We build industrial robots and sell them to the integrators who equip airport baggage halls.
They want a floor-standing robot arm that takes suitcases from a conveyor and loads them into air cargo containers, so that handlers no longer lift them.

1. Volume is 600 a year. Building one should cost at most €30,000, without the control cabinet.
2. It carries 185 kg, tool included, at a reach of 2.8 m from its turning axis to the wrist centre. The load's centre of gravity may lie up to 300 mm ahead of the tool face.
3. It comes with a tool for bags of up to 40 kg, typically 700 × 450 × 300 mm, and loads 200 an hour.
4. The conveyor may stand behind it, so it must swing through at least 300°.
5. It returns to a taught place within 2 mm.
6. It stands on a flat concrete floor, without a pit. Its footing stays within 1.6 × 2.0 m.
7. Complete with footing it weighs at most 2,300 kg. Forklift tines of 125 × 50 mm, up to 1,050 mm apart over their outsides, must lift it.
8. The tool face follows ISO 9409-1-160.
9. Our existing cabinet supplies 400 V three-phase through six drives, and 24 V. Mean power is 2.7 kW. All lines end in plugs at the robot's foot.
10. Electrical parts are sealed to IP67, for halls at 5 to 45 °C.
11. It works 16 hours a day for ten years. The motors of the four joints nearest the floor can be changed on site.
12. It holds its load when power fails, and each joint can be freed by hand. The three main joints have mechanical end stops.

We have machining, gear cutting, sheet metal, welding and assembly halls. Foundries, forges, moulders, hardeners, spring makers, electronics assemblers and drive makers supply us.

# The design

**What the loads ask**

1. **The 185 kg rating sizes the arm; the bag doesn't.** 185 kg weighs 1,815 N. A 40 kg bag on an 11 kg tool, 0.61 m from the wrist centre, needs only 0.3 kNm there. The full load at the tool face, with the upper arm level, puts 1,815 N × 1.59 m = 2.9 kNm on the elbow and 1,815 N × 2.66 m = 4.8 kNm on the shoulder. With the arm's own weight I estimate 4.6 and 12.2 kNm. Two hundred bags an hour leave 18 s for each.

**Reaching in front and behind**

2. **Six turning joints.** A gantry serving 2.8 m on both sides would span 5.6 m, far outside the footing. The shoulder lies 320 mm out, the lower arm is 1,075 mm long, and the upper arm runs 1,392.5 mm, 200 mm above the elbow. At 85° of lean that reaches 320 + 1,071 + 1,407 = 2,798 mm.

3. **The elbow's drive sits at the elbow.** A parallel link would keep its motor low, but can't pass its dead points in the 250° of elbow travel. The price is 84 kg of motor and reducer at 1.075 m, or 0.9 kNm at the shoulder.

**Holding up the lower arm**

4. **Springs carry most of it.** The shoulder motor and reducer give 34 Nm × 235 × 0.9 = 7.2 kNm, short of 12.2. A counterweight 0.6 m behind the shoulder would need 1,400 kg to supply 8.3 kNm, which breaks the mass limit. A larger motor would also draw current merely to hold. So three nested springs in a rocking cylinder pull on the lower arm, 200 mm from its axis. Together they have 122 N/mm. At full lean they are squeezed by 344 mm: 42 kN, on a lever of 0.198 m, gives 8.3 kNm. I estimate at most 6.3 kNm left for the motor, against a rating of 7.0.

**Six drives**

5. **Cycloidal reducers on axes 1, 2, 3, 5 and 6.** One arcminute of play is 0.8 mm at 2.8 m. A planetary reducer with three would use 2.4 mm, more than the whole allowance. Their main bearings also carry the joints.

6. **One 34 Nm motor serves four axes**, which cuts variants and cost. Motor torque × ratio × 0.9, against the joint's rating:
   - Axis 1: 5.7 against 4.9 kNm. It only accelerates the arm.
   - Axis 3: 6.2 against 4.9 kNm; arm and load take 4.6, with the load at the tool face.
   - Axis 4: 1.57 against 1.32 kNm; 185 kg, 0.5 m from the wrist centre, takes 0.91.
   - Axis 5, 13 Nm motor: 1.68 against 1.2 kNm, for the same 0.91.
   - Axis 6, 7 Nm motor: 0.66 against 0.6 kNm, enough for 185 kg lying 0.33 m off its axis.

   Every motor has a spring-applied brake.

**Keeping the upper arm hollow**

7. **Spur gears turn the arm tube.** The wrist's cables run down its middle, through a 120 mm throat. A reducer round that would need a larger bore than the 110 mm of axis 1's. Two stages, 112:14 and 90:14, give 51 to 1 beside the tube. Eccentric seats for the layshaft's bearings set the tooth play. The tube runs in two taper roller bearings about 500 mm apart. At its 180 mm waist, with a 10 mm wall, the payload at the tool face causes at most 1,815 N × 1.15 m / 215 cm³ = 10 MPa.

8. **In the wrist, the reducer comes last.** Gears after it would carry 3,000 Nm / 0.079 m = 38 kN at peak. Before it they see about 90 Nm, or 1.1 kN, and their play is divided by 41.

**Bodies for 600 a year**

9. **Sand castings.** This volume pays for patterns and jigs but not for dies this large, and weldments would need many fitted plates and stress relief. Base, frame, arms and tilt body are ductile iron. The wrist fork is aluminium A356, because its mass hangs more than a metre from the elbow. Castings need draft, cored rooms with openings for their prints, and 4 mm to machine. The aluminium gear cover has one dowel in a slot: over 500 mm, 40 K moves it 0.2 mm against the iron.

**Footing and end stops**

10. **A 1,400 × 1,800 × 30 mm plate with four M20 anchors.** I estimate 45 kNm of overturning in an emergency stop. Over 1.2 m and two anchors that is 19 kN each, and over a corner about 24 kN on one, before the robot's weight helps. Four fork pockets, 144 × 84 mm inside, lie in two lines 910 mm apart.

11. **Stops that give way.** A soft steel pin limits axis 1; an overrun bends it, and it is replaced. Polyurethane blocks stop axes 2 and 3, one degree beyond their travel.

**Cables**

12. **The motor harness rises through axis 1**, follows the lower arm, loops at the elbow and enters the tube. Each large motor has two thin 1.5 mm² power cables instead of one thick one, as they must twist. Axis 1 takes 4,900 / (185 × 0.9 × 1.75 Nm/A) = 16.8 A, and the pair bears 17, to which the drive limits the mean current. Tool lines share the way through axis 1 and then run outside, where users can change them.

**The bag tool**

13. **A folded aluminium scoop.** It slides under a bag and tips it off. A gripper would have to suit every shape of suitcase. But with the wrist at 2.8 m the bag lies 3.4 m out, where a half turn at 100°/s pulls it outward with 10.4 m/s², so the scoop needs a hold-down that stays shut when power fails; its grip is to be tested.

**Making**

- Cast and machined: base, frame, lower arm, arm housing, balancer housing, brackets, arm tube and extender, gear cover, wrist fork and covers, tilt body.
- Turned, and ground where bearings or seals run: rod, pins, sleeves, journal, tool flange.
- Hobbed and case-hardened in 16MnCr5: the spur gears.
- Laser-cut: flat covers, connector plate, outrigger, scoop. Flame-cut: floor plate.
- Coiled, shot-peened and preset: three springs.
- Bought: motors, reducers, bevel gearbox, bearings, seals, dampers, plugs, clamps.

**Assembly and service**

1. Join frame, reducer 1 and base on the bench, since the reducer's screws enter from below. Bolt them to the floor plate.
2. Fit motor 1, reducer 2, lower arm and motor 2.
3. Build the balancer under a press, hang it on the frame and pin its eye.
4. Build the upper arm on the bench and screw it to the elbow.
5. Draw in the harness, plug in the wrist while it hangs 350 mm ahead, and bolt it on.
6. Fit boards and covers, but set the zeros with an 8 mm gauge pin, on axis 2 with the 24 mm locking pin, before the left wrist cover goes on. Then fill the gear rooms with oil and add the scoop.

The brakes sit in the motors, so the arm is propped before one is changed. For motor 2 the lower arm is also stood upright, with a hoist if the motor is dead, and a 24 mm pin of tempered 42CrMo4 locks it to the frame, as at full lean the springs' 8.3 kNm outweigh the unladen arm's 7.4. The pin comes with the robot. Upper arm, scoop and springs then load it with 1.7 + 0.2 + 0.55 = 2.45 kNm, or 9.6 kN at 255 mm from the axis. On a lever of 45 mm that bends it with 320 MPa, less than half its yield strength. It comes out before the drives are switched on. With the hoses tied aside and the oil drained, motors 1 to 3 come straight out; for motor 4 the outrigger comes off first. Changing reducer 1 or a bent stop pin means lifting the robot off its plate.

**Check against the brief**

1. Cost: not costed; parts and hours have to be added up before release. Shared motors, castings without dies and laser-cut sheet serve it.
2. Reach: met, 2.80 m. Load: **missed** at 300 mm, where the elbow's rating allows 170 kg; it allows 185 kg up to 180 mm. The elbow then takes 4.6 + 1.815 × 0.3 = 5.1 kNm, so reducer 3 must be one rated for at least 5.7, a tenth more, as the 4.6 is an estimate; the shoulder has to be worked out again with its extra mass and the load at 300 mm.
3. Bag size and mass: met, with 532 mm between the scoop's sides. Hold on the bag: **missed** at full speed, where 40 kg pull outward with 40 × 10.4 = 416 N; the hold-down's force, drive and mass have to be worked out. Rate: to be tested; two half turns at 100°/s take 3.6 s of the 18.
4. Swing: met, 340°.
5. Return within 2 mm: to be tested.
6. Footing: met, 1.4 × 1.8 m. Anchors: to be tested with the floor.
7. Mass: met as modelled, 2,026 kg; the larger reducer 3, the heavier balancer and the hold-down may add 274 kg at most, which is still to be checked. Tines: met, 1,035 mm over their outsides.
8. Tool face: met, with eleven M12 threads and a 12 mm dowel on a 160 mm circle, round a 100 mm recess.
9. Plugs and 400 V: met, with one power socket and five round ones at the foot, and six 400 V motors. Mean power: to be tested.
10. Sealing and temperature: to be tested. The motors' order must also name IP67 and 45 °C, which it doesn't yet.
11. Motor changes: met for motors 1 to 4, for motor 2 with the locking pin in. Life: **missed** if every bag is placed at full lean, where I expect the springs to last some 100,000 strokes, or 500 hours. Up to 70° of lean forward, or 58° back, which gives the same stroke, I expect no limit, which a test over ten years' 11.7 million strokes has yet to show, so daily work should stay within 2.74 m until the springs are less stressed. That takes thicker wire and more coils in a longer, heavier cylinder, to be worked out and tested. The other parts' life is to be tested.
12. Brakes: one in each motor, but what they hold isn't shown. On axis 2 that must be more than 6.3 kNm / 235 = 27 Nm, to be agreed with the motor maker. End stops: met in layout, but their energy has to be worked out. On axis 2 the load alone brings ½ × 185 kg × (4.2 m/s)² = 1.6 kJ, and a block takes about 2 at half its height, so with the arm's share it may have to grow. Brakes and stops are then to be tested in an overrun. Hand release: met; a joint's own button and an enabling button must both be held. The arm can fall once its brake opens, so it is propped or hoisted first; unladen at full lean it can rise instead, so it is then strapped down. The buttons need 24 V, which the cabinet can't give to free someone caught in a power failure. So the robot comes with a sealed 24 V battery box of 2 Ah, which is kept charged beside it. With the cabinet switched off, the box's plug takes the place of the cabinet's power plug at the robot's foot. A large motor's brake draws 24 V / 36 Ω = 0.67 A, so the box can hold it open for 2 / 0.67 = 3 hours.

The thick seats of arm tube and wrist fork may hide shrinkage voids, so their first castings are X-rayed. Short edges where cuts run out into rough faces need deburring by hand.

The model that follows doesn't have three changes yet, besides the additions to the motors' order: the hold-down, the larger reducer 3 and the less stressed springs. The hold-down holds up its release, because someone could be hurt without it. So do reducer and springs, as you would otherwise get less load and life than you asked for. The locking pin and the battery box come loose with the robot and aren't drawn.

design.py (build123d, millimetres) builds the pieces and their assembly, and ends with product, the parts list, where each made piece names the folder of its shop programs. Its other words: bodies: what moves as one, the first standing still; joins: how the copies of a body hold; joints: a tree, each at 0 in the pose drawn; loops: pins that close a linkage; couples: gears, screws, belts and cables; springs: their two ends; order: each copy with the way it comes from, and how far; show: about six seconds of the product at work; stands: false if it is held, hung or bolted down; mounted: what a wall, door or bench holds; carries: the load of its use; yearly: how many are made in a year; spec: the ratings, loads, sizes and flows of such a product; drives: what moves each axis; tools: tool points with their payload; harnesses: wires and cables with their ends, holds and runs, cut to length. Part 1 of 5:

FILE: design.py
"""Six-axis baggage loading robot, 185 kg at 2.8 m. In each link's own frame X is forward, Y left and Z up."""

import math
from bisect import bisect
from functools import cache
from itertools import accumulate
from typing import NamedTuple

from build123d import *


WAYS = {"+X": (1, 0, 0), "-X": (-1, 0, 0), "+Y": (0, 1, 0), "-Y": (0, -1, 0), "+Z": (0, 0, 1), "-Z": (0, 0, -1)}
PITCH = {3: 0.5, 4: 0.7, 6: 1, 8: 1.25, 10: 1.5, 12: 1.75, 16: 2, 24: 3}
CLEARANCE = {3: 3.4, 4: 4.5, 6: 6.6, 8: 9, 10: 11, 12: 13.5, 16: 17.5, 24: 25}
HEAD = {3: (5.5, 2.5), 4: (7, 3), 6: (10, 5), 8: (13, 6), 10: (16, 8), 12: (18, 10), 16: (24, 14)}  # ISO 4762: head, key
UP = (Align.CENTER, Align.CENTER, Align.MIN)


def facing(way, x=0, y=0, z=0):
    """The face through a point that looks that way."""
    return Plane((x, y, z), x_dir=(0, 1, 0) if "X" in way else (1, 0, 0), z_dir=WAYS[way])


def polar(radius, angle, about=(0, 0)):
    return about[0] + radius * math.cos(math.radians(angle)), about[1] + radius * math.sin(math.radians(angle))


def ring(d, count, start=None):
    """Points on a pitch circle, straddling the X axis unless a start angle is given."""
    return [polar(d / 2, (180 / count if start is None else start) + 360 * k / count) for k in range(count)]


def corners(long, wide, *radius):
    """The four corners of a rectangle, anticlockwise; with a radius, the circles that round it."""
    r = radius[0] if radius else 0
    return [(i * (long / 2 - r), j * (wide / 2 - r), *radius) for i, j in ((1, -1), (1, 1), (-1, 1), (-1, -1))]


class Bolts(NamedTuple):
    """A set of screws. The joint face looks toward the heads, which bear grip above it."""
    face: Plane
    points: list
    size: int
    length: float
    grip: float

    @property
    def thread(self):
        return self.length - self.grip + 2 * PITCH[self.size]

    @property
    def drilled(self):
        return self.thread + 2 * PITCH[self.size]

    def on(self, face):
        return self._replace(face=face)


class Seat(NamedTuple):
    """A machined round face or bore: its floor, its diameter, how deep it is cut, and the hole that is there before."""
    floor: Plane
    d: float
    deep: float
    cored: float = 0
    fit: bool = False  # H7, with a lead-in
    boss: float = 0  # a pin left standing in the middle


class Flat(NamedTuple):
    """A face that is milled right across."""
    floor: Plane
    long: float
    wide: float
    deep: float


class Land(NamedTuple):
    """A face that is milled within an outline of circles."""
    floor: Plane
    edge: list
    deep: float


class Motor(NamedTuple):
    side: float
    long: float
    flange: float
    pilot: float
    shaft: float
    shaft_long: float
    key: float
    bolts: Bolts
    socket: Plane
    socket_size: tuple
    kg: float


class Reducer(NamedTuple):
    """Along Z from the case's mounting face: the pilot lies behind it; flange, case and carrier end before it."""
    d: float
    pilot: float
    back: float
    front: float
    out: float
    carrier: float
    bore: float
    case_bolts: Bolts
    carrier_bolts: Bolts
    ratio: float
    kg: float

    @property
    def play(self):
        """Off the diameters of pilot and carrier."""
        return round(self.d / 2500, 2)

    @property
    def o_ring(self):
        """Bore and cord of the ring on the pilot; a quarter of the cord stands out of its groove."""
        cord = 3 if self.pilot > 200 else 2
        return self.pilot - 1.5 * cord, cord

    @property
    def from_behind(self):
        """It goes into its seat carrier first, and all its screws go in from the input side."""
        return self.case_bolts.face.z_dir.Z < 0

    @property
    def o_ring_at(self):
        return (self.case_bolts.grip + self.front) / 2 if self.from_behind else -self.back / 2


class Taper(NamedTuple):
    """A taper roller bearing: widths in all, of its inner and of its outer ring; angle of the outer raceway."""
    bore: float
    d: float
    wide: float
    cone: float
    cup: float
    roller: float
    rollers: int
    angle: float = 13.86


class Gear(NamedTuple):
    module: float
    teeth: int
    wide: float
    shift: float = 0
    thinned: float = 0.06  # off each tooth, for backlash

    @property
    def tip(self):
        return self.module * (self.teeth / 2 + 1 + self.shift)


class Stop(NamedTuple):
    """A nose on the lower arm with a damper on each flank; just beyond each end of travel an ear of the next link squeezes one of them flat."""
    angle: float
    radius: float
    y: float
    damper: tuple  # long, wide, high
    ear: float  # its thickness
    sweep: tuple  # of the nose over the next link

    def plan(self, about=(0, 0), turned=0):
        """X along the nose, Y round the axis, Z toward the lower arm."""
        return Plane(facing("-Y", about[0], 0, about[1]).location * Rot(0, 0, self.angle + turned))

    def flanks(self, about=(0, 0)):
        return [Plane(self.plan(about).location * Pos(self.radius, s * NOSE / 2, -self.y) * Rot(-s * (90 + NOSE_DRAFT), 0, 0)) for s in (1, -1)]

    def across(self, way, y, about=(0, 0)):
        """A face on the line through the nose's middle, along the axis."""
        x, z = polar(self.radius, self.angle, about)
        return facing(way, x, y, z)

    @property
    def top(self):
        return self.y + self.damper[1] / 2


def centres(a, b):
    return a.module * (a.teeth + b.teeth) / 2


def gauge(face, deep):
    return face, [(0, 0)], GAUGE, deep


# ---------------------------------------------------------------- axes
SHOULDER_X, SHOULDER_Z = 320, 780
LOWER_ARM, ELBOW_RISE, UPPER_ARM, HAND = 1075, 200, 1392.5, 200
POSE = (12, 23, 14, 0, -37, 0)
RANGES = ((-170, 170), (-65, 85), (-180, 70), (-300, 300), (-120, 120), (-360, 360))

STOCK = 4  # machining allowance on castings
SKIM = STOCK + 2  # depth of a cut that takes it off
LEAD = 1  # lead-in chamfers
BREAK = 0.3  # off cut edges that a hand meets
PLAY = 0.04  # off the diameter of a spigot that slips into its seat
SLIP = 0.12  # the same, where the seat is too large for the boring head
TIGHT = 0.03  # on the diameter of a shaft that a bearing is pressed on
SHRUNK = 0.05  # the same under a gear, which goes on hot
KEY_ROOM = 0.1
GAUGE = 8  # in the calibration pose, with tool and left wrist cover off, a gauge pin passes reamed holes on both sides of each axis, and so gives its zero
LOCKING_PIN = 24  # the gauge pin of axis 2, which also locks the upright lower arm to the frame while motor 2 is changed
SHIM = 1  # nominal; chosen at assembly for the preload of a pair of taper roller bearings
O_RING, TUBE_O_RING = (126, 3), (102, 3)  # bore, cord
GROOVE = (6.2, 2.4)  # of these rings: outside less the ring's bore; depth, for 20 % squeeze

# ---------------------------------------------------------------- bought drives
LARGE_MOTOR = Motor(180, 330, 18, 114.3, 32, 45, 10, Bolts(Plane.XY, ring(200, 4), 12, 35, 18), facing("-X", -96, 0, 285), (76, 46), 27)
MOTOR_5 = Motor(110, 215, 12, 80, 19, 30, 6, Bolts(Plane.XY, ring(128, 4), 8, 25, 12), facing("+Z", y=10, z=219), (60, 26), 8.5)
MOTOR_6 = Motor(100, 200, 10, 95, 16, 24, 5, Bolts(Plane.XY, ring(115, 4), 6, 20, 10), facing("-X", -53, 0, 82), (32, 16), 6)
MOTOR_PILOT_LONG = 5
TONGUE = 170  # behind motor 5, to the tie that relieves its plugs
BRACKET_PLUGS, PLUG_BRACKET = ((-68, 12), (-68, -14)), (197, 200)  # on motor 5, for the plugs of motor 6: places; its two faces
GEARBOX_1 = Reducer(450, 390, 20, 110, 122, 330, 110, Bolts(Plane.XY, ring(420, 16), 12, 80, 60), Bolts(Plane.XY, ring(270, 12), 16, 60, 35), 185, 108)
GEARBOX_2 = Reducer(395, 353, 45, 88, 100, 300, 38, Bolts(Plane.XY, ring(374, 16), 12, 60, 40), Bolts(Plane.XY, ring(230, 12), 16, 60, 35), 235, 98)
GEARBOX_3 = Reducer(325, 284, 30, 95, 107, 240, 38, Bolts(Plane.XY, ring(304, 16), 12, 60, 40), Bolts(Plane.XY, ring(190, 12), 16, 60, 35), 201, 57)
GEARBOX_5 = Reducer(221, 186, 10, 57, 70, 150, 38, Bolts(facing("-Z", z=23), ring(204, 16), 10, 45, 23), Bolts(Plane.XY, ring(124, 12), 10, 80, 65), 41, 14)
GEARBOX_6 = Reducer(176, 146, 14, 44, 52, 118, 26, Bolts(Plane.XY, ring(161, 8), 8, 35, 22), Bolts(Plane.XY, ring(76, 8), 10, 25, 11), 105, 8)
CENTRE_GEAR = (272, 20, -40, 64)  # diameter, width, ends of its hub
INPUT_HUB, INPUT_DEEP = 50, 24  # an input gear's hub; floor of its room in the carrier
SUN_5 = (48, 10)  # the input gear of gearbox 5, which is shut in its carrier: diameter, width

# ---------------------------------------------------------------- clamps, dampers, plugs
CLAMP_FOOT = (76, 8)  # long, thick
CLAMP_BOLTS = Bolts(Plane.XY, [(-28, 0), (28, 0)], 8, 20, CLAMP_FOOT[1])
HOSE_CLAMP = ((48, 40), (48, 100))  # each bore: diameter, height
TRUNK_CLAMP = ((33, 34), (22, 68))
CONDUIT_CLAMP = ((48, 40),)
HARNESS_CLAMP, BRANCH_CLAMP = ((31, 34),), ((19, 24),)
CLIP = (11, 14)  # P-clip: bundle, from it to the screw
CLIP_BOLT = Bolts(Plane.XY, [(0, CLIP[1])], 6, 12, 2)
ARM_GLAND, TUBE_GLAND, GLAND_HIGH = 32, 19, 24
PAD = 104  # boss under a clamp
NOSE, NOSE_DRAFT, OVERRUN = 44, 1, 1  # end stops: thickness of the nose, its draft, degrees beyond the range
DAMPER_BOLTS = CLAMP_BOLTS  # they only keep the damper in its place
PLUG, SMALL_PLUG = (16, 1.5, 12, 21, 3), (10, 1, 8, 14, 3)  # DIN 908: thread, pitch, length, collar, its height
PORT_DEEP, PLUG_SEAT = 36, 30

# ---------------------------------------------------------------- floor plate and base
PLATE = (1400, 1800, 30)
PLATE_CENTRE, PLATE_CORNER = (80, -100), 15
PLATE_CHAMFER = 1  # on both flame-cut edges
ANCHORS = [(PLATE_CENTRE[0] + x, PLATE_CENTRE[1] + y) for x, y in corners(PLATE[0] - 200, PLATE[1] - 240)]
ANCHOR_HOLE = 22
FRAME_Z = 325  # gearbox 1 meets the frame
BASE_TOP = FRAME_Z - GEARBOX_1.out
RECESS = 6  # pilot depth of the large carriers
BASE_WALL = 11
BASE_VAULT = (360, 150)  # inside, the top plate runs out into the skirt and toward the feet: radius of the vault, and of its haunch
BASE_ROWS = [(-STOCK, -345, 345, -345, 345, 2.4), (70, -338, 338, -338, 338, 2.4), (125, -322, 322, -322, 322, 2.4), (160, -285, 285, -285, 285, 2.3),
             (182, -232, 232, -232, 232, 2.1), (BASE_TOP + RECESS + STOCK, -205, 205, -205, 205, 2)]
FOOT_HIGH, FOOT_CIRCLE, FOOT_SPREAD = 45, 400, 7.5
BASE_BOLTS = Bolts(Plane.XY, [polar(FOOT_CIRCLE, a + s * FOOT_SPREAD) for a in (45, 135, 225, 315) for s in (-1, 1)], 24, 75, FOOT_HIGH + 4)
BOX_REAR, BOX_WIDE, BOX_TOP = -500, 520, 200
BOX_PLAN = [(-220, -152, 16), (-220, 152, 16), (BOX_REAR + 10, BOX_WIDE / 2 - 16, 16), (BOX_REAR + 10, 16 - BOX_WIDE / 2, 16)]
BOX_ROOM = [(-267, -112, 50), (-267, 112, 50), *((BOX_REAR + 30, s * (BOX_WIDE / 2 - BASE_WALL - 20), 14) for s in (1, -1))]  # well rounded where it cuts into the vault
BOX_HATCH = facing("+Z", -392, 0, BOX_TOP)
BOX_END = facing("-X", BOX_REAR, 0, 98)
HATCH, HATCH_COVER = (136, 300), (184, 350, 2)
PORT, CONNECTOR_PLATE = (430, 132), (484, 180, 4)
HATCH_BOLTS = Bolts(BOX_HATCH, corners(162, 326), 6, 12, HATCH_COVER[2])
CONNECTOR_BOLTS = Bolts(BOX_END, [*corners(460, 158), (0, 79), (0, -79)], 6, 12, CONNECTOR_PLATE[2])
POWER_SOCKET = (-90, -28, 112, 36)  # on the connector plate: place, cut-out of a size 24 B housing
POWER_SOCKET_BOLTS = Bolts(Plane.XY, corners(130, 32), 4, 10, 5)
ROUND_SOCKETS = [(150, -20), (20, 35), (-40, 35), (-100, 35), (-160, 35)]  # measuring link; two tool supplies, tool signals, fieldbus
SOCKET_THREAD = 20
EARTH_AT, EARTH_STUD, EARTH_NUT, EARTH_LUG = (45, -28), (6, 20), (10, 5.2), 1  # inside the connector plate
BASE_CLAMP = facing("-Z", -250, 0, 125)
BASE_SIDE = 360
POCKET = (160, 100, 8, 80)  # hollow section: wide, high, wall, long
POCKET_PLATE = (190, 120, 15)
POCKET_X, POCKET_Z, POCKET_PAD_X = 265, 100, 165
POCKET_PADS = [facing("+Y" if j > 0 else "-Y", i * POCKET_PAD_X, j * BASE_SIDE, POCKET_Z) for i in (1, -1) for j in (1, -1)]
POCKET_BOLTS = Bolts(Plane.XY, [(0, -28), (0, 28)], 16, 40, POCKET_PLATE[2])
# The soft stop pin holds the drive's peak torque. An overrun bends it, from 55 to 85 kN and over some 3.5 kJ, and it is renewed; the lug yields only at 130 kN.
STOP_RADIUS, STOP_PIN = 262, (42, 170, 80)  # pin: diameter, length, depth in the frame
STOP_LUG, STOP_PLINTH_TOP, STOP_LUG_TOP = (64, 40), 230, 272
BASE_GAUGE = gauge(facing("+Z", -STOP_RADIUS, 0, STOP_LUG_TOP), 14)
# the oil of gearbox 1 runs down round the guide tube into a well, and out through the base's neck
OIL_WELL = Seat(facing("+Z", 0, -50, 178), 20, 25)
OIL_DRAIN = facing("-Y", 0, -212, 187)
OIL_WAY = (OIL_DRAIN, [(0, 0)], PLUG[0] - PLUG[1], 156)
WEEP_HOLES = [(facing(way, z=9).offset(346), [(0, 0)], 12, 16) for way in ("+Y", "-Y")]  # for water that comes down the guide tube
GUIDE_TUBE = (100, 88, 140, 8, 432)  # outside, bore, flange, its thickness, top
BASE_UNDER = facing("-Z", z=BASE_TOP - GEARBOX_1.carrier_bolts.grip)
GUIDE_TUBE_BOLTS = Bolts(BASE_UNDER, ring(122, 4), 6, 20, GUIDE_TUBE[3])
GEARBOX_1_FACE = facing("-Z", z=FRAME_Z)
BASE_CUTS = [
    Flat(facing("-Z", -85), 940, 760, SKIM),
    Seat(BASE_UNDER, 310, SKIM, 90),
    Seat(facing("+Z", z=BASE_TOP + RECESS), 430, SKIM, 320),
    Seat(facing("+Z", z=BASE_TOP), GEARBOX_1.carrier, RECESS, 90, fit=True),
    OIL_WELL,
    Seat(OIL_DRAIN, PLUG_SEAT, 56),
    Seat(BASE_UNDER.offset(-GROOVE[1]), TUBE_O_RING[0] + GROOVE[0], GROOVE[1], 90),
    Seat(BASE_UNDER.offset(-36), GUIDE_TUBE[0], 36 - GROOVE[1], 90, fit=True),
    Flat(BOX_HATCH, HATCH_COVER[0] + 6, HATCH_COVER[1] + 6, SKIM),
    Flat(BOX_END, BOX_WIDE + 20, 230, SKIM),
    *[Flat(pad, 110, 190, SKIM + 4) for pad in POCKET_PADS],
    *[Seat(facing("+Z", x, y, FOOT_HIGH), 48, SKIM) for x, y in BASE_BOLTS.points],
]

# ---------------------------------------------------------------- balancer
TRUNNION_X, BALANCER_Y, TRUNNION_Z = -290, -200, 645
EYE_PIN = (-190, -63)  # on the lower arm
CAN_REAR, CAN_FRONT, CAN_D, CAN_WALL, CAN_END = -160, 320, 310, 13, 16
CAN_FLANGE = [(*p, 34) for p in ring(316, 8)]
LIFTING_EYE = (facing("-Y", -60, -10, 169), [(0, 0)], 20, 20)  # low on the barrel, under the lower arm's way into its rear damper
TRUNNION_D, TRUNNION_ROOT, TRUNNION_END = 50, 168, 212
BRACKET = (55, 100, 50, 180, 35)  # trunnion bracket: centre height, ring, width, foot length, foot height
BRACKET_Y = TRUNNION_ROOT + 0.5 + BRACKET[2] / 2
BRACKET_FACES = [facing("-X", TRUNNION_X + BRACKET[0], BALANCER_Y + s * BRACKET_Y, TRUNNION_Z) for s in (1, -1)]
BRACKET_BOLTS = Bolts(facing("-X", BRACKET[0]), [(0, -70), (0, 70)], 16, 60, BRACKET[4])
TRUNNION_BUSH, ROD_BUSH = (50, 55, 40), (60, 65, 40)
BRACKET_CUTS = [
    Flat(facing("+X", BRACKET[0]), 70, 200, SKIM),
    *[Flat(facing(way).offset(BRACKET[2] / 2), 130, 200, SKIM) for way in ("+Y", "-Y")],
    Seat(facing("-Y", y=BRACKET[2] / 2 + 1), TRUNNION_BUSH[1], BRACKET[2] + 1, 46, fit=True),
]
REAR_PLATE_THICK, REAR_PLATE_HOLE = 12, 120
REAR_PLATE_BOLTS = Bolts(facing("-X", CAN_REAR), ring(336, 8), 12, 35, REAR_PLATE_THICK)
CAP, CAP_VENT = (196, 6, 22), (44, 12)  # diameter, rim, height; the slot through which the cylinder breathes
CAP_BOLTS = Bolts(facing("-X", CAN_REAR - REAR_PLATE_THICK), ring(178, 4), 6, 12, CAP[1])
GUIDE = (100, 140, 160, 14)  # body, its length, flange, its thickness
GUIDE_BOLTS = Bolts(facing("+X", CAN_FRONT), ring(132, 6), 10, 25, GUIDE[3])
PISTON_HOME, PISTON_D, PISTON_THICK = -134, 270, 20  # spring face with the lower arm upright
PISTON_BOLTS = Bolts(facing("-Z"), ring(36, 4), 12, 40, PISTON_THICK)
# Nested springs, wound right and left in turn: wire, outside, active coils. Together 122 N/mm; 18 kN with the arm upright, 42 kN and 8.3 kN m at full lean.
# They are then 36 short of solid, of which an overrun into the damper takes 23. Hot-coiled from ground bar, shot-peened and preset.
# Each is centred by a step of its own on the piston and on the front wall, 6 clear of the next and 8 of the bore.
SPRINGS = {"Outer spring": (27, 268, 5.7), "Second spring": (20, 202, 7.6), "Inner spring": (15, 150, 9.8)}
SPRING_GRADE = "51CrV4, hardened and tempered to 1600 MPa"
SPRING_STEP, SPRING_PRELOAD = 8, 150  # height of each step; free length less that with the arm upright
SPRING_SEATS = {name: k * SPRING_STEP for k, name in enumerate(SPRINGS)}
SPRING_FREE = {name: CAN_FRONT - CAN_END - PISTON_HOME - 2 * seat + SPRING_PRELOAD for name, seat in SPRING_SEATS.items()}
ROD_THREAD = (24, 2, 30)
EYE = (110, 42, 85, 56)  # ring, width, neck length, neck height
EYE_BEARING = (40, 80, 28)  # BS2-2208-2RS
EYE_CLIP, EYE_GROOVE, EYE_SHOULDER = (72, 83.5, 2.5), 2.65, 72  # DIN 472
SLOT_WIDE, SLOT_FLOOR, LUG_INNER, LUG_OUTER = 68, 142, -140, -262  # the slot takes the rod too, at full lean
# One screw from outside clamps the bearing between the shoulder of the pin, which slides in the outer lug, and a sleeve that is pressed into the inner lug.
LUG_BORE, LUG_FACE = 50, facing("+Y", EYE_PIN[0], LUG_INNER, EYE_PIN[1])
SLEEVE_FLANGE, SLEEVE_FLOOR = (56, 6), 18
PIN_BOLT = Bolts(facing("-Z", z=-SLEEVE_FLOOR), [(0, 0)], 12, 120, LUG_INNER - LUG_OUTER - SLEEVE_FLOOR)  # on the inner lug's face

# ---------------------------------------------------------------- frame
TABLE_D, TABLE_TOP = 480, 425
MOTOR_1_AT, MOTOR_1_ANGLE, MOTOR_1_Z = 162, 120, 440
MOTOR_1_FACE = Plane((*polar(MOTOR_1_AT, MOTOR_1_ANGLE), MOTOR_1_Z), x_dir=(*polar(1, MOTOR_1_ANGLE + 90), 0))
MOTOR_2_FACE = Plane((SHOULDER_X, 75, SHOULDER_Z), x_dir=(0, 0, 1), z_dir=(0, 1, 0))
GEARBOX_2_FACE = facing("-Y", SHOULDER_X, -35, SHOULDER_Z)
UPRIGHT = Plane((0, 0, 0), x_dir=(0, 0, 1), z_dir=(0, 1, 0))  # rows read: height, rear, front, right, left
CHEEK_ROWS = [(335, 100, 290, -70, 80, 2.6), (400, 72, 362, -92, 118, 3.5), (500, 62, 432, -88, 126, 4), (600, 62, 480, -52, 104, 4),
              (700, 84, 506, -30, 58, 4), (800, 135, 505, -22, 22, 3)]
FRAME_WALL = 16
CRADLE_THICK, POST_WIDE, POST_TOP, CRADLE_GAP = 76, 56, 748, 330
CRADLE_X = TRUNNION_X + BRACKET[0] + CRADLE_THICK / 2
# The balancer pulls on the right post and so twists the cradle's bend, which is solid and widens forward into the table
BEND_Z, CRADLE_FLARE = 570, (160, -150, 40)  # centre of the bend's inside; how far it widens, at which y, radius of the blends
BAY = facing("+Y", 222, 138, 511)  # opening of the board compartment
BAY_WINDOW, BAY_COVER = (236, 116), (276, 156, 3)
WINDOW_CORNER, COVER_CORNER = 12, 18
GASKET, GASKET_FITTED = 2, 1.6
BAY_BOLTS = Bolts(BAY, [*corners(252, 132), (0, 68), (0, -68)], 6, 12, BAY_COVER[2] + GASKET_FITTED)
BAY_INLET, GROMMET = facing("+Z", 125, 72, 672), (26, 50, 58, 18)  # grommet: bore, seat, collar, depth
WELL_CLAMP = Plane((56, 40, 640), x_dir=(0, 0, 1), z_dir=(-1, 0, 0))
LEFT_CLAMP = facing("+Z", CRADLE_X, BALANCER_Y + (CRADLE_GAP + POST_WIDE) / 2, POST_TOP)
RIGHT_CLAMP = Plane((CRADLE_X, BALANCER_Y - CRADLE_GAP / 2 - POST_WIDE, 680), x_dir=(-1, 0, 1), z_dir=(0, -1, 0))
STOP_SEAT = facing("-Z", STOP_RADIUS, 0, FRAME_Z + STOP_PIN[2])
STOP_SOCKET = Seat(STOP_SEAT, STOP_PIN[0], STOP_PIN[2], fit=True)
STOP_BOLT = Bolts(facing("+X", STOP_RADIUS + STOP_PIN[0] / 2, 0, FRAME_Z + STOP_PIN[2] / 2), [(0, 0)], 10, 80, 60)  # across the socket, clear of where the pin bends
SHOULDER, ELBOW, SHOULDER_DRUM = (SHOULDER_X, SHOULDER_Z), (0, LOWER_ARM), 215
# The drives' peak torques press these dampers with 15 and 19 MPa; squeezed to half their height they take about 2 and 0.9 kJ
STOP_2 = Stop(80, 255, -100, (80, 56, 50), 60, (-RANGES[1][1], -RANGES[1][0]))
STOP_3 = Stop(20, 237, -152, (90, 30, 36), 46, RANGES[2])
FRAME_GAUGES = [gauge(facing("-Z", -STOP_RADIUS, 0, FRAME_Z), 22), (STOP_2.across("-Y", -39, SHOULDER), [(0, 0)], LOCKING_PIN, 26)]
FRAME_PLUGS = [facing("+Z", 60, -163, TABLE_TOP - 3), *[facing("+Y", SHOULDER_X, 75, SHOULDER_Z + s * 110) for s in (1, -1)]]
OUTPUT_SEAL, TABLE_SEAL = (100, 120, 12), facing("-Z", z=421)
CENTRE_BEARING = (GEARBOX_1.bore, OUTPUT_SEAL[1] + 2 * TIGHT, 11)
FRAME_CUTS = [
    Seat(GEARBOX_1_FACE, 610, SKIM, 370),
    Seat(GEARBOX_1_FACE.offset(-22), GEARBOX_1.pilot, 22, 370, fit=True),
    STOP_SOCKET,
    Seat(MOTOR_1_FACE, 250, SKIM, 104),
    Seat(MOTOR_1_FACE.offset(-12), LARGE_MOTOR.pilot, 12, 104, fit=True),
    Seat(FRAME_PLUGS[0], PLUG_SEAT, SKIM),
    Seat(TABLE_SEAL, OUTPUT_SEAL[1], OUTPUT_SEAL[2] + CENTRE_BEARING[2], 104, fit=True),
    Seat(GEARBOX_2_FACE, GEARBOX_2.d + 9, SKIM, 340),
    Seat(GEARBOX_2_FACE.offset(-47), GEARBOX_2.pilot, 47, 300, fit=True),
    Seat(MOTOR_2_FACE, 290, 18, 104),
    Seat(MOTOR_2_FACE.offset(-12), LARGE_MOTOR.pilot, 12, 104, fit=True),
    Flat(BAY, BAY_COVER[0] + 6, BAY_COVER[1] + 6, SKIM),
    *[Flat(pad, 70, BRACKET[3] + 20, SKIM) for pad in BRACKET_FACES],
]

# ---------------------------------------------------------------- lower arm
ARM_PARTING, ARM_WALL = -230, 12
# The waist of its back clears the balancer's front rim with the rear damper squeezed to half its height
ARM_ROWS = [(z, rear, front, right, left, 5, ARM_PARTING) for z, rear, front, right, left in (
    (-205, -205, 205, -303, -138), (20, -204, 206, -303, -138), (160, -148, 212, -305, -140), (280, -100, 209, -306, -149),
    (550, -128, 194, -304, -172), (800, -166, 182, -300, -174), (950, -178, 176, -296, -176), (1075, -172, 172, -288, -180))]
SHOULDER_HUB, ELBOW_HUB = 205, 188
ARM_FOOT = facing("+Y", y=GEARBOX_2_FACE.origin.Y - GEARBOX_2.out)
HUB_FACE = facing("-Y", y=-308)
HUB_OPENING, HUB_COVER = 298, (336, 10)
HUB_BOLTS = Bolts(HUB_FACE, ring(318, 6), 8, 20, HUB_COVER[1])
HUB_CLAMP = Plane((0, 0, HUB_COVER[1]), x_dir=(1, 2, 0))  # on the cover
GEARBOX_3_FACE = facing("-Y", y=-125)
ARM_HEAD = facing("+Y", 0, GEARBOX_3_FACE.origin.Y - GEARBOX_3.out, LOWER_ARM)
ELBOW_RIM, ELBOW_OUTER = -170, -302
CORE_HOLE = (76, 505, 66, 96)  # in the inner face: x, z, wide, high
HARNESS_WINDOW = (50, 320, 80, 170)  # in the outer face
ARM_CLAMPS = [Plane((-50, -310, 560), x_dir=(0, 0, 1), z_dir=(0, -1, 0)), Plane((100, -306, 810), x_dir=(1, 0, 1), z_dir=(0, -1, 0))]
ARM_OUTLET = Plane((186, ARM_PARTING, 860), x_dir=(0, 0, 1), z_dir=(1, 0, 0))
OUTLET_HOLE = (40, 40)  # diameter, depth
ARM_EARTH = Bolts(ARM_OUTLET, [(-66, 0)], 6, 12, EARTH_LUG)  # on bare metal
ARM_SPARES = Bolts(facing("+Y", y=-166), [(140, -445), (132, -560)], 8, 22, 0)  # tapped through the wall, for a user's bracket
DAMPER_FACES = [*STOP_2.flanks(), *STOP_3.flanks(ELBOW)]
ARM_GAUGES = [(STOP_2.across("+Y", STOP_2.top), [(0, 0)], LOCKING_PIN, 40), gauge(STOP_3.across("+Y", STOP_3.top, ELBOW), 34)]
GAUGE_WAY = (STOP_3.across("-Y", ARM_PARTING - 8, ELBOW), [(0, 0)], 12, 70)
PIN_FACE = facing("-Y", EYE_PIN[0], LUG_OUTER, EYE_PIN[1])
ARM_CUTS = [
    Seat(ARM_FOOT.offset(RECESS), 350, SKIM, 280),
    Seat(ARM_FOOT, GEARBOX_2.carrier, RECESS, 140, fit=True),
    Seat(ARM_HEAD.offset(RECESS), 310, SKIM, 220),
    Seat(ARM_HEAD, GEARBOX_3.carrier, RECESS, fit=True),
    Seat(LUG_FACE, 68, 16),
    Seat(HUB_FACE, 360, SKIM, 270),
    Seat(facing("-Y", y=ARM_FOOT.origin.Y - GEARBOX_2.carrier_bolts.grip), 256, SKIM, 140),
    Seat(facing("-Y", 0, ARM_HEAD.origin.Y - GEARBOX_3.carrier_bolts.grip, LOWER_ARM), 230, SKIM),
    Seat(PIN_FACE, 68, 52),
    *[Seat(face.offset(-40), LUG_BORE, 40, fit=True) for face in (PIN_FACE, LUG_FACE)],
    *[Seat(pad, PAD + 6, SKIM) for pad in ARM_CLAMPS],
]

# ---------------------------------------------------------------- arm housing and axis 4
HOUSING_REAR, HOUSING_FRONT, GEAR_COVER_REAR, GEAR_COVER_WALL = -190, 385, -320, 12
HOUSING_ROWS = [(-175, -133, 133, 48, 336, 2.2, 200), (-60, -132, 132, 30, 338, 2.3, 200), (100, -132, 132, 10, 338, 2.3, 200),
                (220, -132, 132, 42, 336, 2.2, 200), (320, -132, 132, 66, 333, 2, 200), (HOUSING_FRONT + STOCK, -129, 129, 71, 329, 2, 200)]
DRUM = 182
HOLE_FLOOR = 9  # iron between the full depth of a tapped hole and the oil
MOTOR_3_FACE = Plane((0, 110, 0), x_dir=(0, 0, 1), z_dir=(0, 1, 0))
WHEEL_4, LAY_PINION = Gear(3, 90, 40, -0.3, 0.015), Gear(3, 14, 44, 0.3, 0.015)
LAY_WHEEL, PINION_4 = Gear(1.5, 112, 22, -0.3), Gear(1.5, 14, 26, 0.3)
MOTOR_4_AT, MOTOR_4_ANGLE = 236, 12
LAY_AT = centres(WHEEL_4, LAY_PINION)
LAY_ANGLE = MOTOR_4_ANGLE + math.degrees(math.acos((LAY_AT**2 + MOTOR_4_AT**2 - centres(LAY_WHEEL, PINION_4) ** 2) / (2 * LAY_AT * MOTOR_4_AT)))
TUBE_YZ = (0, ELBOW_RISE)
LAY_YZ, MOTOR_4_YZ = polar(LAY_AT, LAY_ANGLE, TUBE_YZ), polar(MOTOR_4_AT, MOTOR_4_ANGLE, TUBE_YZ)
REAR_BEARING, FRONT_BEARING, LAY_BEARING = Taper(160, 220, 38, 38, 30, 14, 30), Taper(170, 230, 38, 38, 30, 14, 32), Taper(25, 52, 16.25, 15, 13, 6.3, 16)  # 32932, 32934, 30205
FRONT_BEARING_X, TUBE_SEAL = 327, (190, 230, 15)
LAY_FRONT, LAY_REAR, LAY_WHEEL_X, LAY_SEAT = HOUSING_REAR - 1, -294, -291, 30
# The layshaft's bearings lie in two eccentrics. Both are turned alike, 0.02 of play a hole, until the wheel has 0.03; a dowel locks each. Axis 4 then has 1.5 arcmin in all.
ECCENTRIC, THROW = (64, 18, 86, 3), 0.1  # outside, its length, flange, its thickness
ECCENTRIC_LIP = (42, LAY_FRONT + LAY_BEARING.wide - HOUSING_REAR)  # bore; below the flange. The bearing's preload bears on it, and so keeps the flange seated
ECCENTRIC_HOLES, ECCENTRIC_SPIN = ring(75, 24, 0), LAY_ANGLE + 90
ECCENTRIC_YZ = polar(-THROW, ECCENTRIC_SPIN, LAY_YZ)
ECCENTRIC_DOWEL = (4, 10, ECCENTRIC_HOLES[0])
NEEDLE_BEARING = (17, 25, 16)  # NK 17/16, in the gear cover, on the free end of the motor's pinion
MOTOR_4_FACE = Plane((-160, *MOTOR_4_YZ), x_dir=(0, -1, 0), z_dir=(1, 0, 0))
GEAR_CASE = [(y, z, 50) for y, z in ((-112, 268), (-112, 205), (-90, 112), (-40, 68), (70, 76), (290, 172), (290, 330), (130, 364), (-36, 336))]
GEAR_COVER_BOLTS = Bolts(facing("-X", HOUSING_REAR), [(y, -z) for y, z in ((-136, 283), (-114, 92), (-44, 41), (76, 50), (313, 150), (313, 351), (130, 391), (-47, 361))], 10, 120, 102)
COVER_DOWEL, COVER_DOWELS = (11, 14, 12), GEAR_COVER_BOLTS.points[1::4]  # sleeves round two screws, which keep the layshaft's seats in line
DOWEL_DEEP, DOWEL_SLOT = COVER_DOWEL[2] / 2 + 1, (COVER_DOWEL[1] + 2, COVER_DOWEL[1])  # slot: long, wide (H7)
TUBE_REAR, TUBE_END, TUBE_BORE, TUBE_WAIST, TUBE_D = -263, 722.5, 136, 180, 196
COVER_BOSS, TUBE_SHOULDER, TUBE_THROAT = LAY_REAR - 2, 169, 120  # face of the cover's bearing bosses; in front of the rear cone; bore under the wheel
TUBE_CHAMBER = [(0, -165), (TUBE_THROAT / 2, -165), (73, -120), (73, 365), (80, 385), (80, 560), (87, 665), (TUBE_BORE / 2, 690), (TUBE_BORE / 2, 730), (0, 730)]  # cored, to a wall of 10
WHEEL_4_SEAT, WHEEL_4_HUB = 156, 48
WHEEL_4_DISH, WHEEL_4_RECESS = 12, 204  # the rim stands back round the locknut, so that the layshaft's front bearing passes between the teeth and its eccentric
WHEEL_4_BORE = WHEEL_4_SEAT - 0.09
GAUGE_4 = 114  # the gauge is screwed into the filler, and enters the wheel at this radius
WHEEL_4_GAUGE = gauge(facing("-Z", 0, GAUGE_4, -WHEEL_4_DISH), 16)
LOCKNUT = (150, 195, 24)  # KM 30, M150x2
TUBE_KEY, LAY_KEY = (16, 10, 40), (8, 7, 18)  # wide, high, long
SLEEVE_SEAL = (120, 140, 12)
CABLE_CAP = (200, 28, 104)  # diameter, height, bore
CABLE_CAP_FACE = facing("-X", GEAR_COVER_REAR, *TUBE_YZ)
CABLE_CAP_BOLTS = Bolts(CABLE_CAP_FACE, ring(160, 4), 6, 20, 10)
COVER_CLAMP = Plane((GEAR_COVER_REAR, 185, 165), x_dir=(0, -1, 1), z_dir=(-1, 0, 0))
OUTRIGGER_FACE = facing("+Y", 285, 135, ELBOW_RISE)
OUTRIGGER, OUTRIGGER_BEND = (400, 130, 94, 8), 10  # reach, width, foot, thickness; inside radius
OUTRIGGER_BOLTS = Bolts(OUTRIGGER_FACE, corners(36, 60), 8, 20, OUTRIGGER[3])
ELBOW_CLAMP_BOLTS = CLAMP_BOLTS._replace(length=16)
VALVE_BOX = (150, 110, 80)
VALVE_BOX_BOLTS = Bolts(Plane.XY, corners(170, 80), 6, 12, 4)
HOUSING_GAUGE = gauge(STOP_3.across("-Y", STOP_3.top + 6), 16)
HOUSING_PLUGS = [facing("+Y", s * 110, MOTOR_3_FACE.origin.Y, 0) for s in (1, -1)]
GEAR_COVER_PLUGS = [facing("-X", GEAR_COVER_REAR, y, z) for y, z in ((0, ELBOW_RISE + GAUGE_4), (20, 82))]
MOTOR_4_PAD = Flat(MOTOR_4_FACE, LARGE_MOTOR.side - 2, LARGE_MOTOR.side + 10, SKIM)
GEAR_COVER_EDGE = [(y, -z, r) for y, z, r in GEAR_CASE[::-1]]
GEAR_CASE_JOINT = Land(GEAR_COVER_BOLTS.face, GEAR_COVER_EDGE, SKIM)
HOUSING_CUTS = [
    Seat(facing("-X", HOUSING_REAR + REAR_BEARING[2], *TUBE_YZ), REAR_BEARING[1], REAR_BEARING[2], 196, fit=True),
    Seat(facing("-X", HOUSING_REAR + ECCENTRIC[1] + 0.5, *ECCENTRIC_YZ), ECCENTRIC[0], ECCENTRIC[1] + 0.5, fit=True),
    Seat(facing("-X", MOTOR_4_FACE.origin.X + SKIM, *MOTOR_4_YZ), LARGE_MOTOR.pilot, 36, 104, fit=True),
    Seat(facing("+X", HOUSING_FRONT, *TUBE_YZ), 280, SKIM, 196),
    Seat(facing("+X", FRONT_BEARING_X, *TUBE_YZ), FRONT_BEARING[1], HOUSING_FRONT - FRONT_BEARING_X, 196, fit=True),
    Seat(GEARBOX_3_FACE, GEARBOX_3.d + 9, SKIM, 260),
    Seat(GEARBOX_3_FACE.offset(-32), GEARBOX_3.pilot, 32, 150, fit=True),
    Seat(MOTOR_3_FACE, 256, 16, 104),
    Seat(MOTOR_3_FACE.offset(-12), LARGE_MOTOR.pilot, 12, 104, fit=True),
    Flat(OUTRIGGER_FACE, 100, 110, SKIM),
]
GEAR_COVER_CUTS = [
    Flat(facing("+X", HOUSING_REAR, 88, 218), 520, 410, SKIM),
    Seat(facing("+X", COVER_BOSS, *MOTOR_4_YZ), 56, SKIM),
    Seat(facing("+X", COVER_BOSS - NEEDLE_BEARING[2], *MOTOR_4_YZ), NEEDLE_BEARING[1], NEEDLE_BEARING[2], fit=True),
    Seat(facing("+X", COVER_BOSS, *LAY_YZ), ECCENTRIC[2] + 14, SKIM),
    Seat(facing("+X", COVER_BOSS - ECCENTRIC[1] - 0.5, *ECCENTRIC_YZ), ECCENTRIC[0], ECCENTRIC[1] + 0.5, fit=True),
    Flat(facing("-X", GEAR_COVER_REAR, 88, 218), 500, 390, SKIM),
    Seat(CABLE_CAP_FACE.offset(-GROOVE[1]), O_RING[0] + GROOVE[0], GROOVE[1], 108),
    Seat(CABLE_CAP_FACE.offset(-16), SLEEVE_SEAL[0], 16 - GROOVE[1], 108, fit=True),
]

# ---------------------------------------------------------------- wrist
WRIST_REAR, CROTCH, FORK_GAP, FORK_FLOOR, FORK_SIDE, COVER_HIGH = -420, -190, 95, 133, 152, 36
EXTENDER_FLANGE, EXTENDER_BORE, SPIGOT = (232, 16), 180, (184, 4)
EXTENDER_BOLTS = Bolts(facing("+X", TUBE_END), ring(160, 12), 10, 35, 16)
WRIST_BOLTS = Bolts(facing("-X", WRIST_REAR), ring(214, 12), 10, 35, EXTENDER_FLANGE[1])
# These gears lie before gearbox 5: they carry 90 N m at the most, 1.1 kN a tooth, and their play is 0.3 arcmin at the axis.
WHEEL_5, IDLER, PINION_5 = Gear(2, 79, 14), Gear(2, 71, 12), Gear(2, 45, 14)
GEAR_5_Y, GEAR_5_SHAFT, SHAFT_KEY = 164, 28, (8, 7, 13)
GEAR_5_BORE = GEAR_5_SHAFT - SHRUNK
IDLER_X = -centres(WHEEL_5, IDLER)
PINION_5_X = IDLER_X - centres(IDLER, PINION_5)
NECK_ROWS = [(WRIST_REAR - 4 - STOCK, -122, 122, -122, 122, 2), (-395, -126, 126, -122, 122, 2.1), (-340, -142, 142, -120, 120, 2.8),
             (-270, -146, 146, -116, 116, 3.4), (CROTCH + 15, -146, 146, -104, 104, 4)]
FORK_HEAD, FORK_RIM, FORK_WALL = 132, 18, 10
FORK_OUTLINE = [(0, 0, FORK_HEAD), (-330, 50, 36), (-330, -50, 36)]
RIM_LINE = FORK_HEAD - FORK_RIM / 2
WRIST_COVER_BOLTS = Bolts(Plane.XY, [(x, s * z) for x, z in (polar(RIM_LINE, 23), polar(RIM_LINE, 69), (-54, 116.5), (-150, 103), (-246, 88.5), (-349, 69)) for s in (1, -1)], 6, 25, 12)
WRIST_SIDES = [facing("+Y", y=FORK_SIDE), facing("-Y", y=-FORK_SIDE)]
TILT_BEARING, IDLER_BEARING = (100, 140, 20), (20, 42, 12)  # 61920, which floats in its seat, as gearbox 5 locates the tilt body; 6004
IDLER_SOCKET, IDLER_BORE = 24, IDLER_BEARING[1] - TIGHT / 2
IDLER_HUB, IDLER_SHOULDER = (56, -6, 14), 38  # the outer ring lies between a shoulder and a circlip: diameter and ends of the hub; bore of the shoulder
IDLER_CLIP, IDLER_GROOVE = (36.3, 44.5, 1.75), 1.85  # DIN 472
IDLER_SEAT = facing("+Y", IDLER_X, FORK_SIDE - IDLER_SOCKET)
IDLER_BOLT = Bolts(IDLER_SEAT, [(0, 0)], 8, 60, 43)
IDLER_SPACER = (IDLER_BEARING[0] + 0.1, 28, GEAR_5_Y - FORK_SIDE)
ANGLE_GEAR = (124, -58, 110, 70, 50, 2)  # bevel gearbox: body, its back, mounting face, pilot, its length, ratio
ANGLE_GEAR_BOLTS = Bolts(facing("+Y", PINION_5_X, ANGLE_GEAR[2]), ring(102, 6), 8, 25, 13)
FORK_PLUGS, FORK_PORT_DEEP = [facing(way, -150, 120).offset(108) for way in ("+Z", "-Z")], 16
FORK_GAUGE = gauge(facing("+Y", 0, FORK_SIDE, RIM_LINE), FORK_SIDE - FORK_GAP + 2)
WRIST_CLIP = facing("-Y", -185, -FORK_FLOOR)
MOTOR_5_FACE = facing("-X", -342)
TILT_SIDE, TILT_REAR, TILT_BARREL, TILT_ROOM, TILT_LEFT = 92, -125, 104, 128, 56  # the room ends nearer on the left, under the threads of gearbox 5
CARRIER_5_FACE, JOURNAL_FACE = facing("+Y", y=TILT_SIDE - 10), facing("-Y", y=5 - TILT_SIDE)
GEARBOX_5_FACE = facing("-Y", y=CARRIER_5_FACE.origin.Y + GEARBOX_5.out)
GEARBOX_5_SEAT = facing("+Y", y=GEARBOX_5_FACE.origin.Y - GEARBOX_5.case_bolts.grip)
CARRIER_5_BOLTS = GEARBOX_5.carrier_bolts.on(CARRIER_5_FACE)
JOURNAL_BOLTS = Bolts(JOURNAL_FACE, ring(70, 4), 10, 50, 35)
JOURNAL_BORE, JOURNAL_SPIGOT, JOURNAL_COLLAR = 50, 96, 114
GEARBOX_6_FACE, MOTOR_6_FACE = facing("+X", 118), facing("-X", 82)
TILT_ROWS = [(TILT_REAR - STOCK, -82, 82, -82, 82, 3.6), (-60, -86, 86, -88, 88, 3.4), (50, -87, 87, -92, 92, 2.8), (118 + STOCK, -89, 89, -89, 89, 2)]
TILT_COVER = (160, 160, 3)
TILT_COVER_BOLTS = Bolts(facing("-X", TILT_REAR), ring(146, 4, 0), 6, 12, TILT_COVER[2])
FLANGE = (200, 100, 8, 160)  # ISO 9409-1-160-11-M12: outside, recess, its depth, pitch circle
FLANGE_HOLES = Bolts(Plane.XY, ring(FLANGE[3], 12, 90)[1:], 12, 30, 12)
FLANGE_DOWEL = (12, 24, (0, FLANGE[3] / 2))  # diameter, length, place
GAUGE_6 = polar(93, 105)
FLANGE_GAUGE = gauge(facing("+Z", *GAUGE_6), 34)
TILT_GAUGES = [gauge(facing("+Y", 0, TILT_SIDE, RIM_LINE), 16), gauge(facing("+X", GEARBOX_6_FACE.origin.X, *GAUGE_6), 13)]
TILT_PLUGS, TILT_PORT_DEEP = [facing(way, 93).offset(84) for way in ("+Z", "-Z")], 40
FORK_CUTS = [
    Seat(facing("-X", WRIST_REAR - 4), 270, SKIM, 170),
    Seat(WRIST_BOLTS.face, EXTENDER_FLANGE[0], 4, 170, fit=True),
    *[Flat(side.shift_origin((-118, side.origin.Y, 0)), 520, 280, SKIM) for side in WRIST_SIDES],
    Seat(GEARBOX_5_SEAT, GEARBOX_5.d + 3, SKIM, 170),
    Seat(facing("+Y", y=FORK_GAP - 1), GEARBOX_5.pilot, GEARBOX_5_SEAT.origin.Y - FORK_GAP + 1, 170, fit=True),
    Seat(facing("-Y", y=-FORK_GAP - 13), TILT_BEARING[1], FORK_FLOOR - FORK_GAP - 13, 108, fit=True),
    Seat(facing("-Y", y=1 - FORK_GAP), OUTPUT_SEAL[1], 14, 108, fit=True),
    Seat(IDLER_SEAT, IDLER_BEARING[0], IDLER_SOCKET, fit=True),
    Seat(ANGLE_GEAR_BOLTS.face.offset(-SKIM), ANGLE_GEAR[3], FORK_FLOOR - ANGLE_GEAR[2] + SKIM, 58, fit=True),
    *[Seat(port, 20, 9) for port in FORK_PLUGS],
]
ANGLE_GEAR_SEAT = Seat(facing("-Y", PINION_5_X, ANGLE_GEAR[2]), ANGLE_GEAR[0] + 2, SKIM)
TILT_CUTS = [
    Seat(GEARBOX_6_FACE, 212, SKIM, 130),
    Seat(GEARBOX_6_FACE.offset(-16), GEARBOX_6.pilot, 16, 84, fit=True),
    Seat(GEARBOX_6_FACE.offset(-42), MOTOR_6.pilot, 26, 84, fit=True),
    Flat(TILT_COVER_BOLTS.face, 180, 180, SKIM),
    *[Seat(facing(way).offset(TILT_SIDE), 280, SKIM) for way in ("+Y", "-Y")],
    Seat(CARRIER_5_FACE, GEARBOX_5.carrier, 10, fit=True),
    Seat(JOURNAL_FACE, JOURNAL_SPIGOT, 5, fit=True),
    Seat(JOURNAL_FACE.offset(-26), JOURNAL_BORE, 26),
    *[Seat(port, 20, 9) for port in TILT_PLUGS],
]
MOTOR_6_SEAT = Seat(MOTOR_6_FACE, 134, SKIM)  # faced backward through its pilot, in the same set-up

# ---------------------------------------------------------------- bag scoop
SCOOP = (800, 540, 200, 4)  # long, wide, height of its sides at the back, thickness
SCOOP_DROP, SCOOP_TIP, SCOOP_BEND = 104, 30, 8
SCOOP_BACK, SCOOP_DOWEL_HOLE = (570, 232, 12), FLANGE_DOWEL[0] + 0.1
SCOOP_BOLTS = FLANGE_HOLES._replace(points=ring(FLANGE[3], 6, 0))

# ---------------------------------------------------------------- boards and battery, on the inside of the frame's cover
BOARD_THICK, STANDOFF = 1.6, (4.2, 12, 5)  # standoff: barrel, length, depth of its blind thread
MEASURING_BOARD, MEASURING_X = (116, 96), -52
BRAKE_BOARD, BRAKE_X = (60, 96), 80
BATTERY, BATTERY_X = (30, 60, 20), 28
BATTERY_BOLTS = Bolts(facing("+Z", z=STANDOFF[1] - BAY_COVER[2]), [(0, -38), (0, 38)], 3, 6, BOARD_THICK)
BUTTONS = [*((x, y) for y in (-30, -8) for x in (-22, 0, 22)), (0, 14)]  # a brake lifts only while its own button and the last are both held
BUTTON_HOLE, SWITCH_HIGH, BOARD_MARGIN = 12, 7, 12
GUARD_THICK, GUARD_WELL = 8, 19  # each button lies 5 deep in a well of the guard, which two of the cover's screws hold
GUARD_BOLTS = Bolts(BAY, BAY_BOLTS.points[:2], BAY_BOLTS.size, BAY_BOLTS.length + GUARD_THICK, BAY_BOLTS.grip + GUARD_THICK)
BRAKE_OHMS = (36, 36, 36, 36, 52, 64)
LINK_NETS = ("+24V", "GND", "TX+", "TX-", "RX+", "RX-")


def resolver_nets(axis):
    """Three twisted pairs and the drain wire of their screen; axes 1 to 3 share one bridge amplifier, 4 to 6 the other."""
    bridge = "EXC_A" if axis < 4 else "EXC_B"
    return f"{bridge}+", f"{bridge}-", f"SIN{axis}", "GND", f"COS{axis}", "GND", "GND"


# ================================================================ sculpted bodies
def section(x, y0, y1, z0, z1, n, mid, slope, side):
    """The outline across X at x: y0 to y1 wide at height mid, z0 to z1 high. n: 2 an ellipse, 3 full, 6 nearly square; (above, below) if they differ. Both halves lean in from mid by slope, the draft."""
    y, half, edges = (y0 + y1) / 2, (y1 - y0) / 2, []
    for high, power in zip((z1 - mid, z0 - mid), n if isinstance(n, tuple) else (n, n)):
        if abs(high) < 1e-6:
            edges.append(Edge.make_line((x, y1, mid), (x, y0, mid)))
            continue
        lean = min(slope * abs(high), 0.6 * half)
        turns = [k * math.pi / 400 for k in range(401)]
        rise = [abs(math.sin(t)) ** (2 / power) if 0 < k < 400 else 0 for k, t in enumerate(turns)]
        fine = [Vector(x, y + (half - lean * r) * math.copysign(abs(math.cos(t)) ** (2 / power), math.cos(t)), mid + high * r) for t, r in zip(turns, rise)]
        run = [0, *accumulate((b - a).length for a, b in zip(fine, fine[1:]))]
        spots = [(bisect(run, s := run[-1] * k / 12) - 1, s) for k in range(1, 12)]
        points = [fine[0], *(fine[i] + (fine[i + 1] - fine[i]) * ((s - run[i]) / (run[i + 1] - run[i])) for i, s in spots), fine[-1]]
        ways = [Vector(0, -lean, way * high).normalized() * (run[-1] / 12) for way in (1, -1)]
        edges.append(Edge.make_spline(points, ways, parameters=list(range(13)), scale=False))
    return Wire([edges[side < 0], Edge.make_line((x, y0, mid), (x, y1, mid))] if side else edges)

def rounded(s, depth, how):
    """Rows that close the end s over depth: a "dome", a barrel about "y" or "z" (which narrows at its tip, for draft), or "flat" with an edge of that radius."""
    x, y0, y1, z0, z1, n, mid = s
    y, out = (y0 + y1) / 2, []
    for f in (0.12, 0.2, 0.3, 0.4, 0.5, 0.6, 0.7, 0.8, 0.87, 0.93, 0.97, 0.99, 1):
        fy, fz = {"dome": (f, f), "y": (1, f), "z": (f, 1 - (1 - f) ** 4 * 1.3), "flat": (1, 1)}[how]
        edge = abs(depth) * (1 - f) * (how == "flat")
        out.append((x + depth * (1 - math.sqrt(1 - f * f)), y + (y0 - y) * fy + edge, y + (y1 - y) * fy - edge, mid + (z0 - mid) * fz + edge, mid + (z1 - mid) * fz - edge, n, mid))
    return out


def even(rows):
    """Rows at even steps, on curves that pass through the given ones and never overshoot them: a loft through uneven sections bulges."""
    flat = [(*r[:5], *(r[5] if isinstance(r[5], tuple) else (r[5], r[5])), r[6]) for r in rows]
    steps = [math.hypot(b[0] - a[0], max(abs(v - u) for u, v in zip(a[1:5], b[1:5]))) for a, b in zip(flat, flat[1:])]
    rates = [[(v - u) / h for u, v in zip(a, b)] for a, b, h in zip(flat, flat[1:], steps)]
    slopes = [rates[0], *([2 * p * q / (p + q) if p * q > 0 else 0 for p, q in zip(a, b)] for a, b in zip(rates, rates[1:])), rates[-1]]
    out, count = [], min(max(round(sum(steps) / 15), 20), 40)
    for i in range(count):
        s, k = i * sum(steps) / (count - 1), 0
        while k < len(steps) - 1 and s > steps[k]:
            s, k = s - steps[k], k + 1
        t, h = s / steps[k], steps[k]
        r = [(1 + 2 * t) * (1 - t) ** 2 * a + t * (1 - t) ** 2 * h * p + t * t * (3 - 2 * t) * b + t * t * (t - 1) * h * q for a, b, p, q in zip(flat[k], flat[k + 1], slopes[k], slopes[k + 1])]
        out.append((*r[:5], (r[5], r[6]), r[7]))
    return out


def laid(rows, wall, start, end, past):
    rows = [(*r[:5], r[5] if len(r) > 5 else 2.5, r[6] if len(r) > 6 else (r[3] + r[4]) / 2) for r in rows]
    if wall:
        slope = lambda k, i: (rows[min(k + 1, len(rows) - 1)][i] - rows[max(k - 1, 0)][i]) / (rows[min(k + 1, len(rows) - 1)][0] - rows[max(k - 1, 0)][0])
        rows = [(r[0], *(r[i] + wall * math.hypot(1, slope(k, i)) * (1 if i % 2 else -1) for i in range(1, 5)), *r[5:]) for k, r in enumerate(rows)]
    for way, how in ((1, start), (-1, end)):
        first, rest = (rows[0], rows[1:]) if way > 0 else (rows[-1], rows[-2::-1])
        first = (first[0] + way * (wall if how else -past * bool(wall)), *first[1:])
        rows = ((rounded(first, way * max(how[0] - wall, 1), how[1]) if how else [first]) + rest)[::way]
    return even(rows)


def body(rows, wall=0.0, start=None, end=None, side=0, past=1.0, draft=1.5, at=Plane.XY):
    """A smooth solid along X through rows (x, y0, y1, z0, z1, n, mid); n and mid may be left off; mid = z0 (a flat bottom) is for solid bodies with square or dome ends only.
    start, end: (depth, "dome", "y", "z" or "flat") closes that end inside the first or last x, round or with an edge radius, and the next row lies further in than depth; None cuts it square and leaves it open.
    With wall: the room inside, which runs past an open end. side: 1 or -1 gives only what lies above or below mid; a room then reaches 1 past it, so that a half shell is the one less the other. at: where X, Y and Z lie."""
    rows = [(*r[:6], r[6] - side * bool(wall)) for r in laid(rows, wall, start, end, past)]
    near = [(rows[max(k - 1, 0)], rows[min(k + 1, len(rows) - 1)]) for k in range(len(rows))]
    steep = [min(math.hypot(1, max(abs(b[1] - a[1]), abs(b[2] - a[2])) / (b[0] - a[0])), 4) for a, b in near]
    return Solid.make_loft([at * section(*r, math.tan(math.radians(draft)) * s, side) for r, s in zip(rows, steep)])
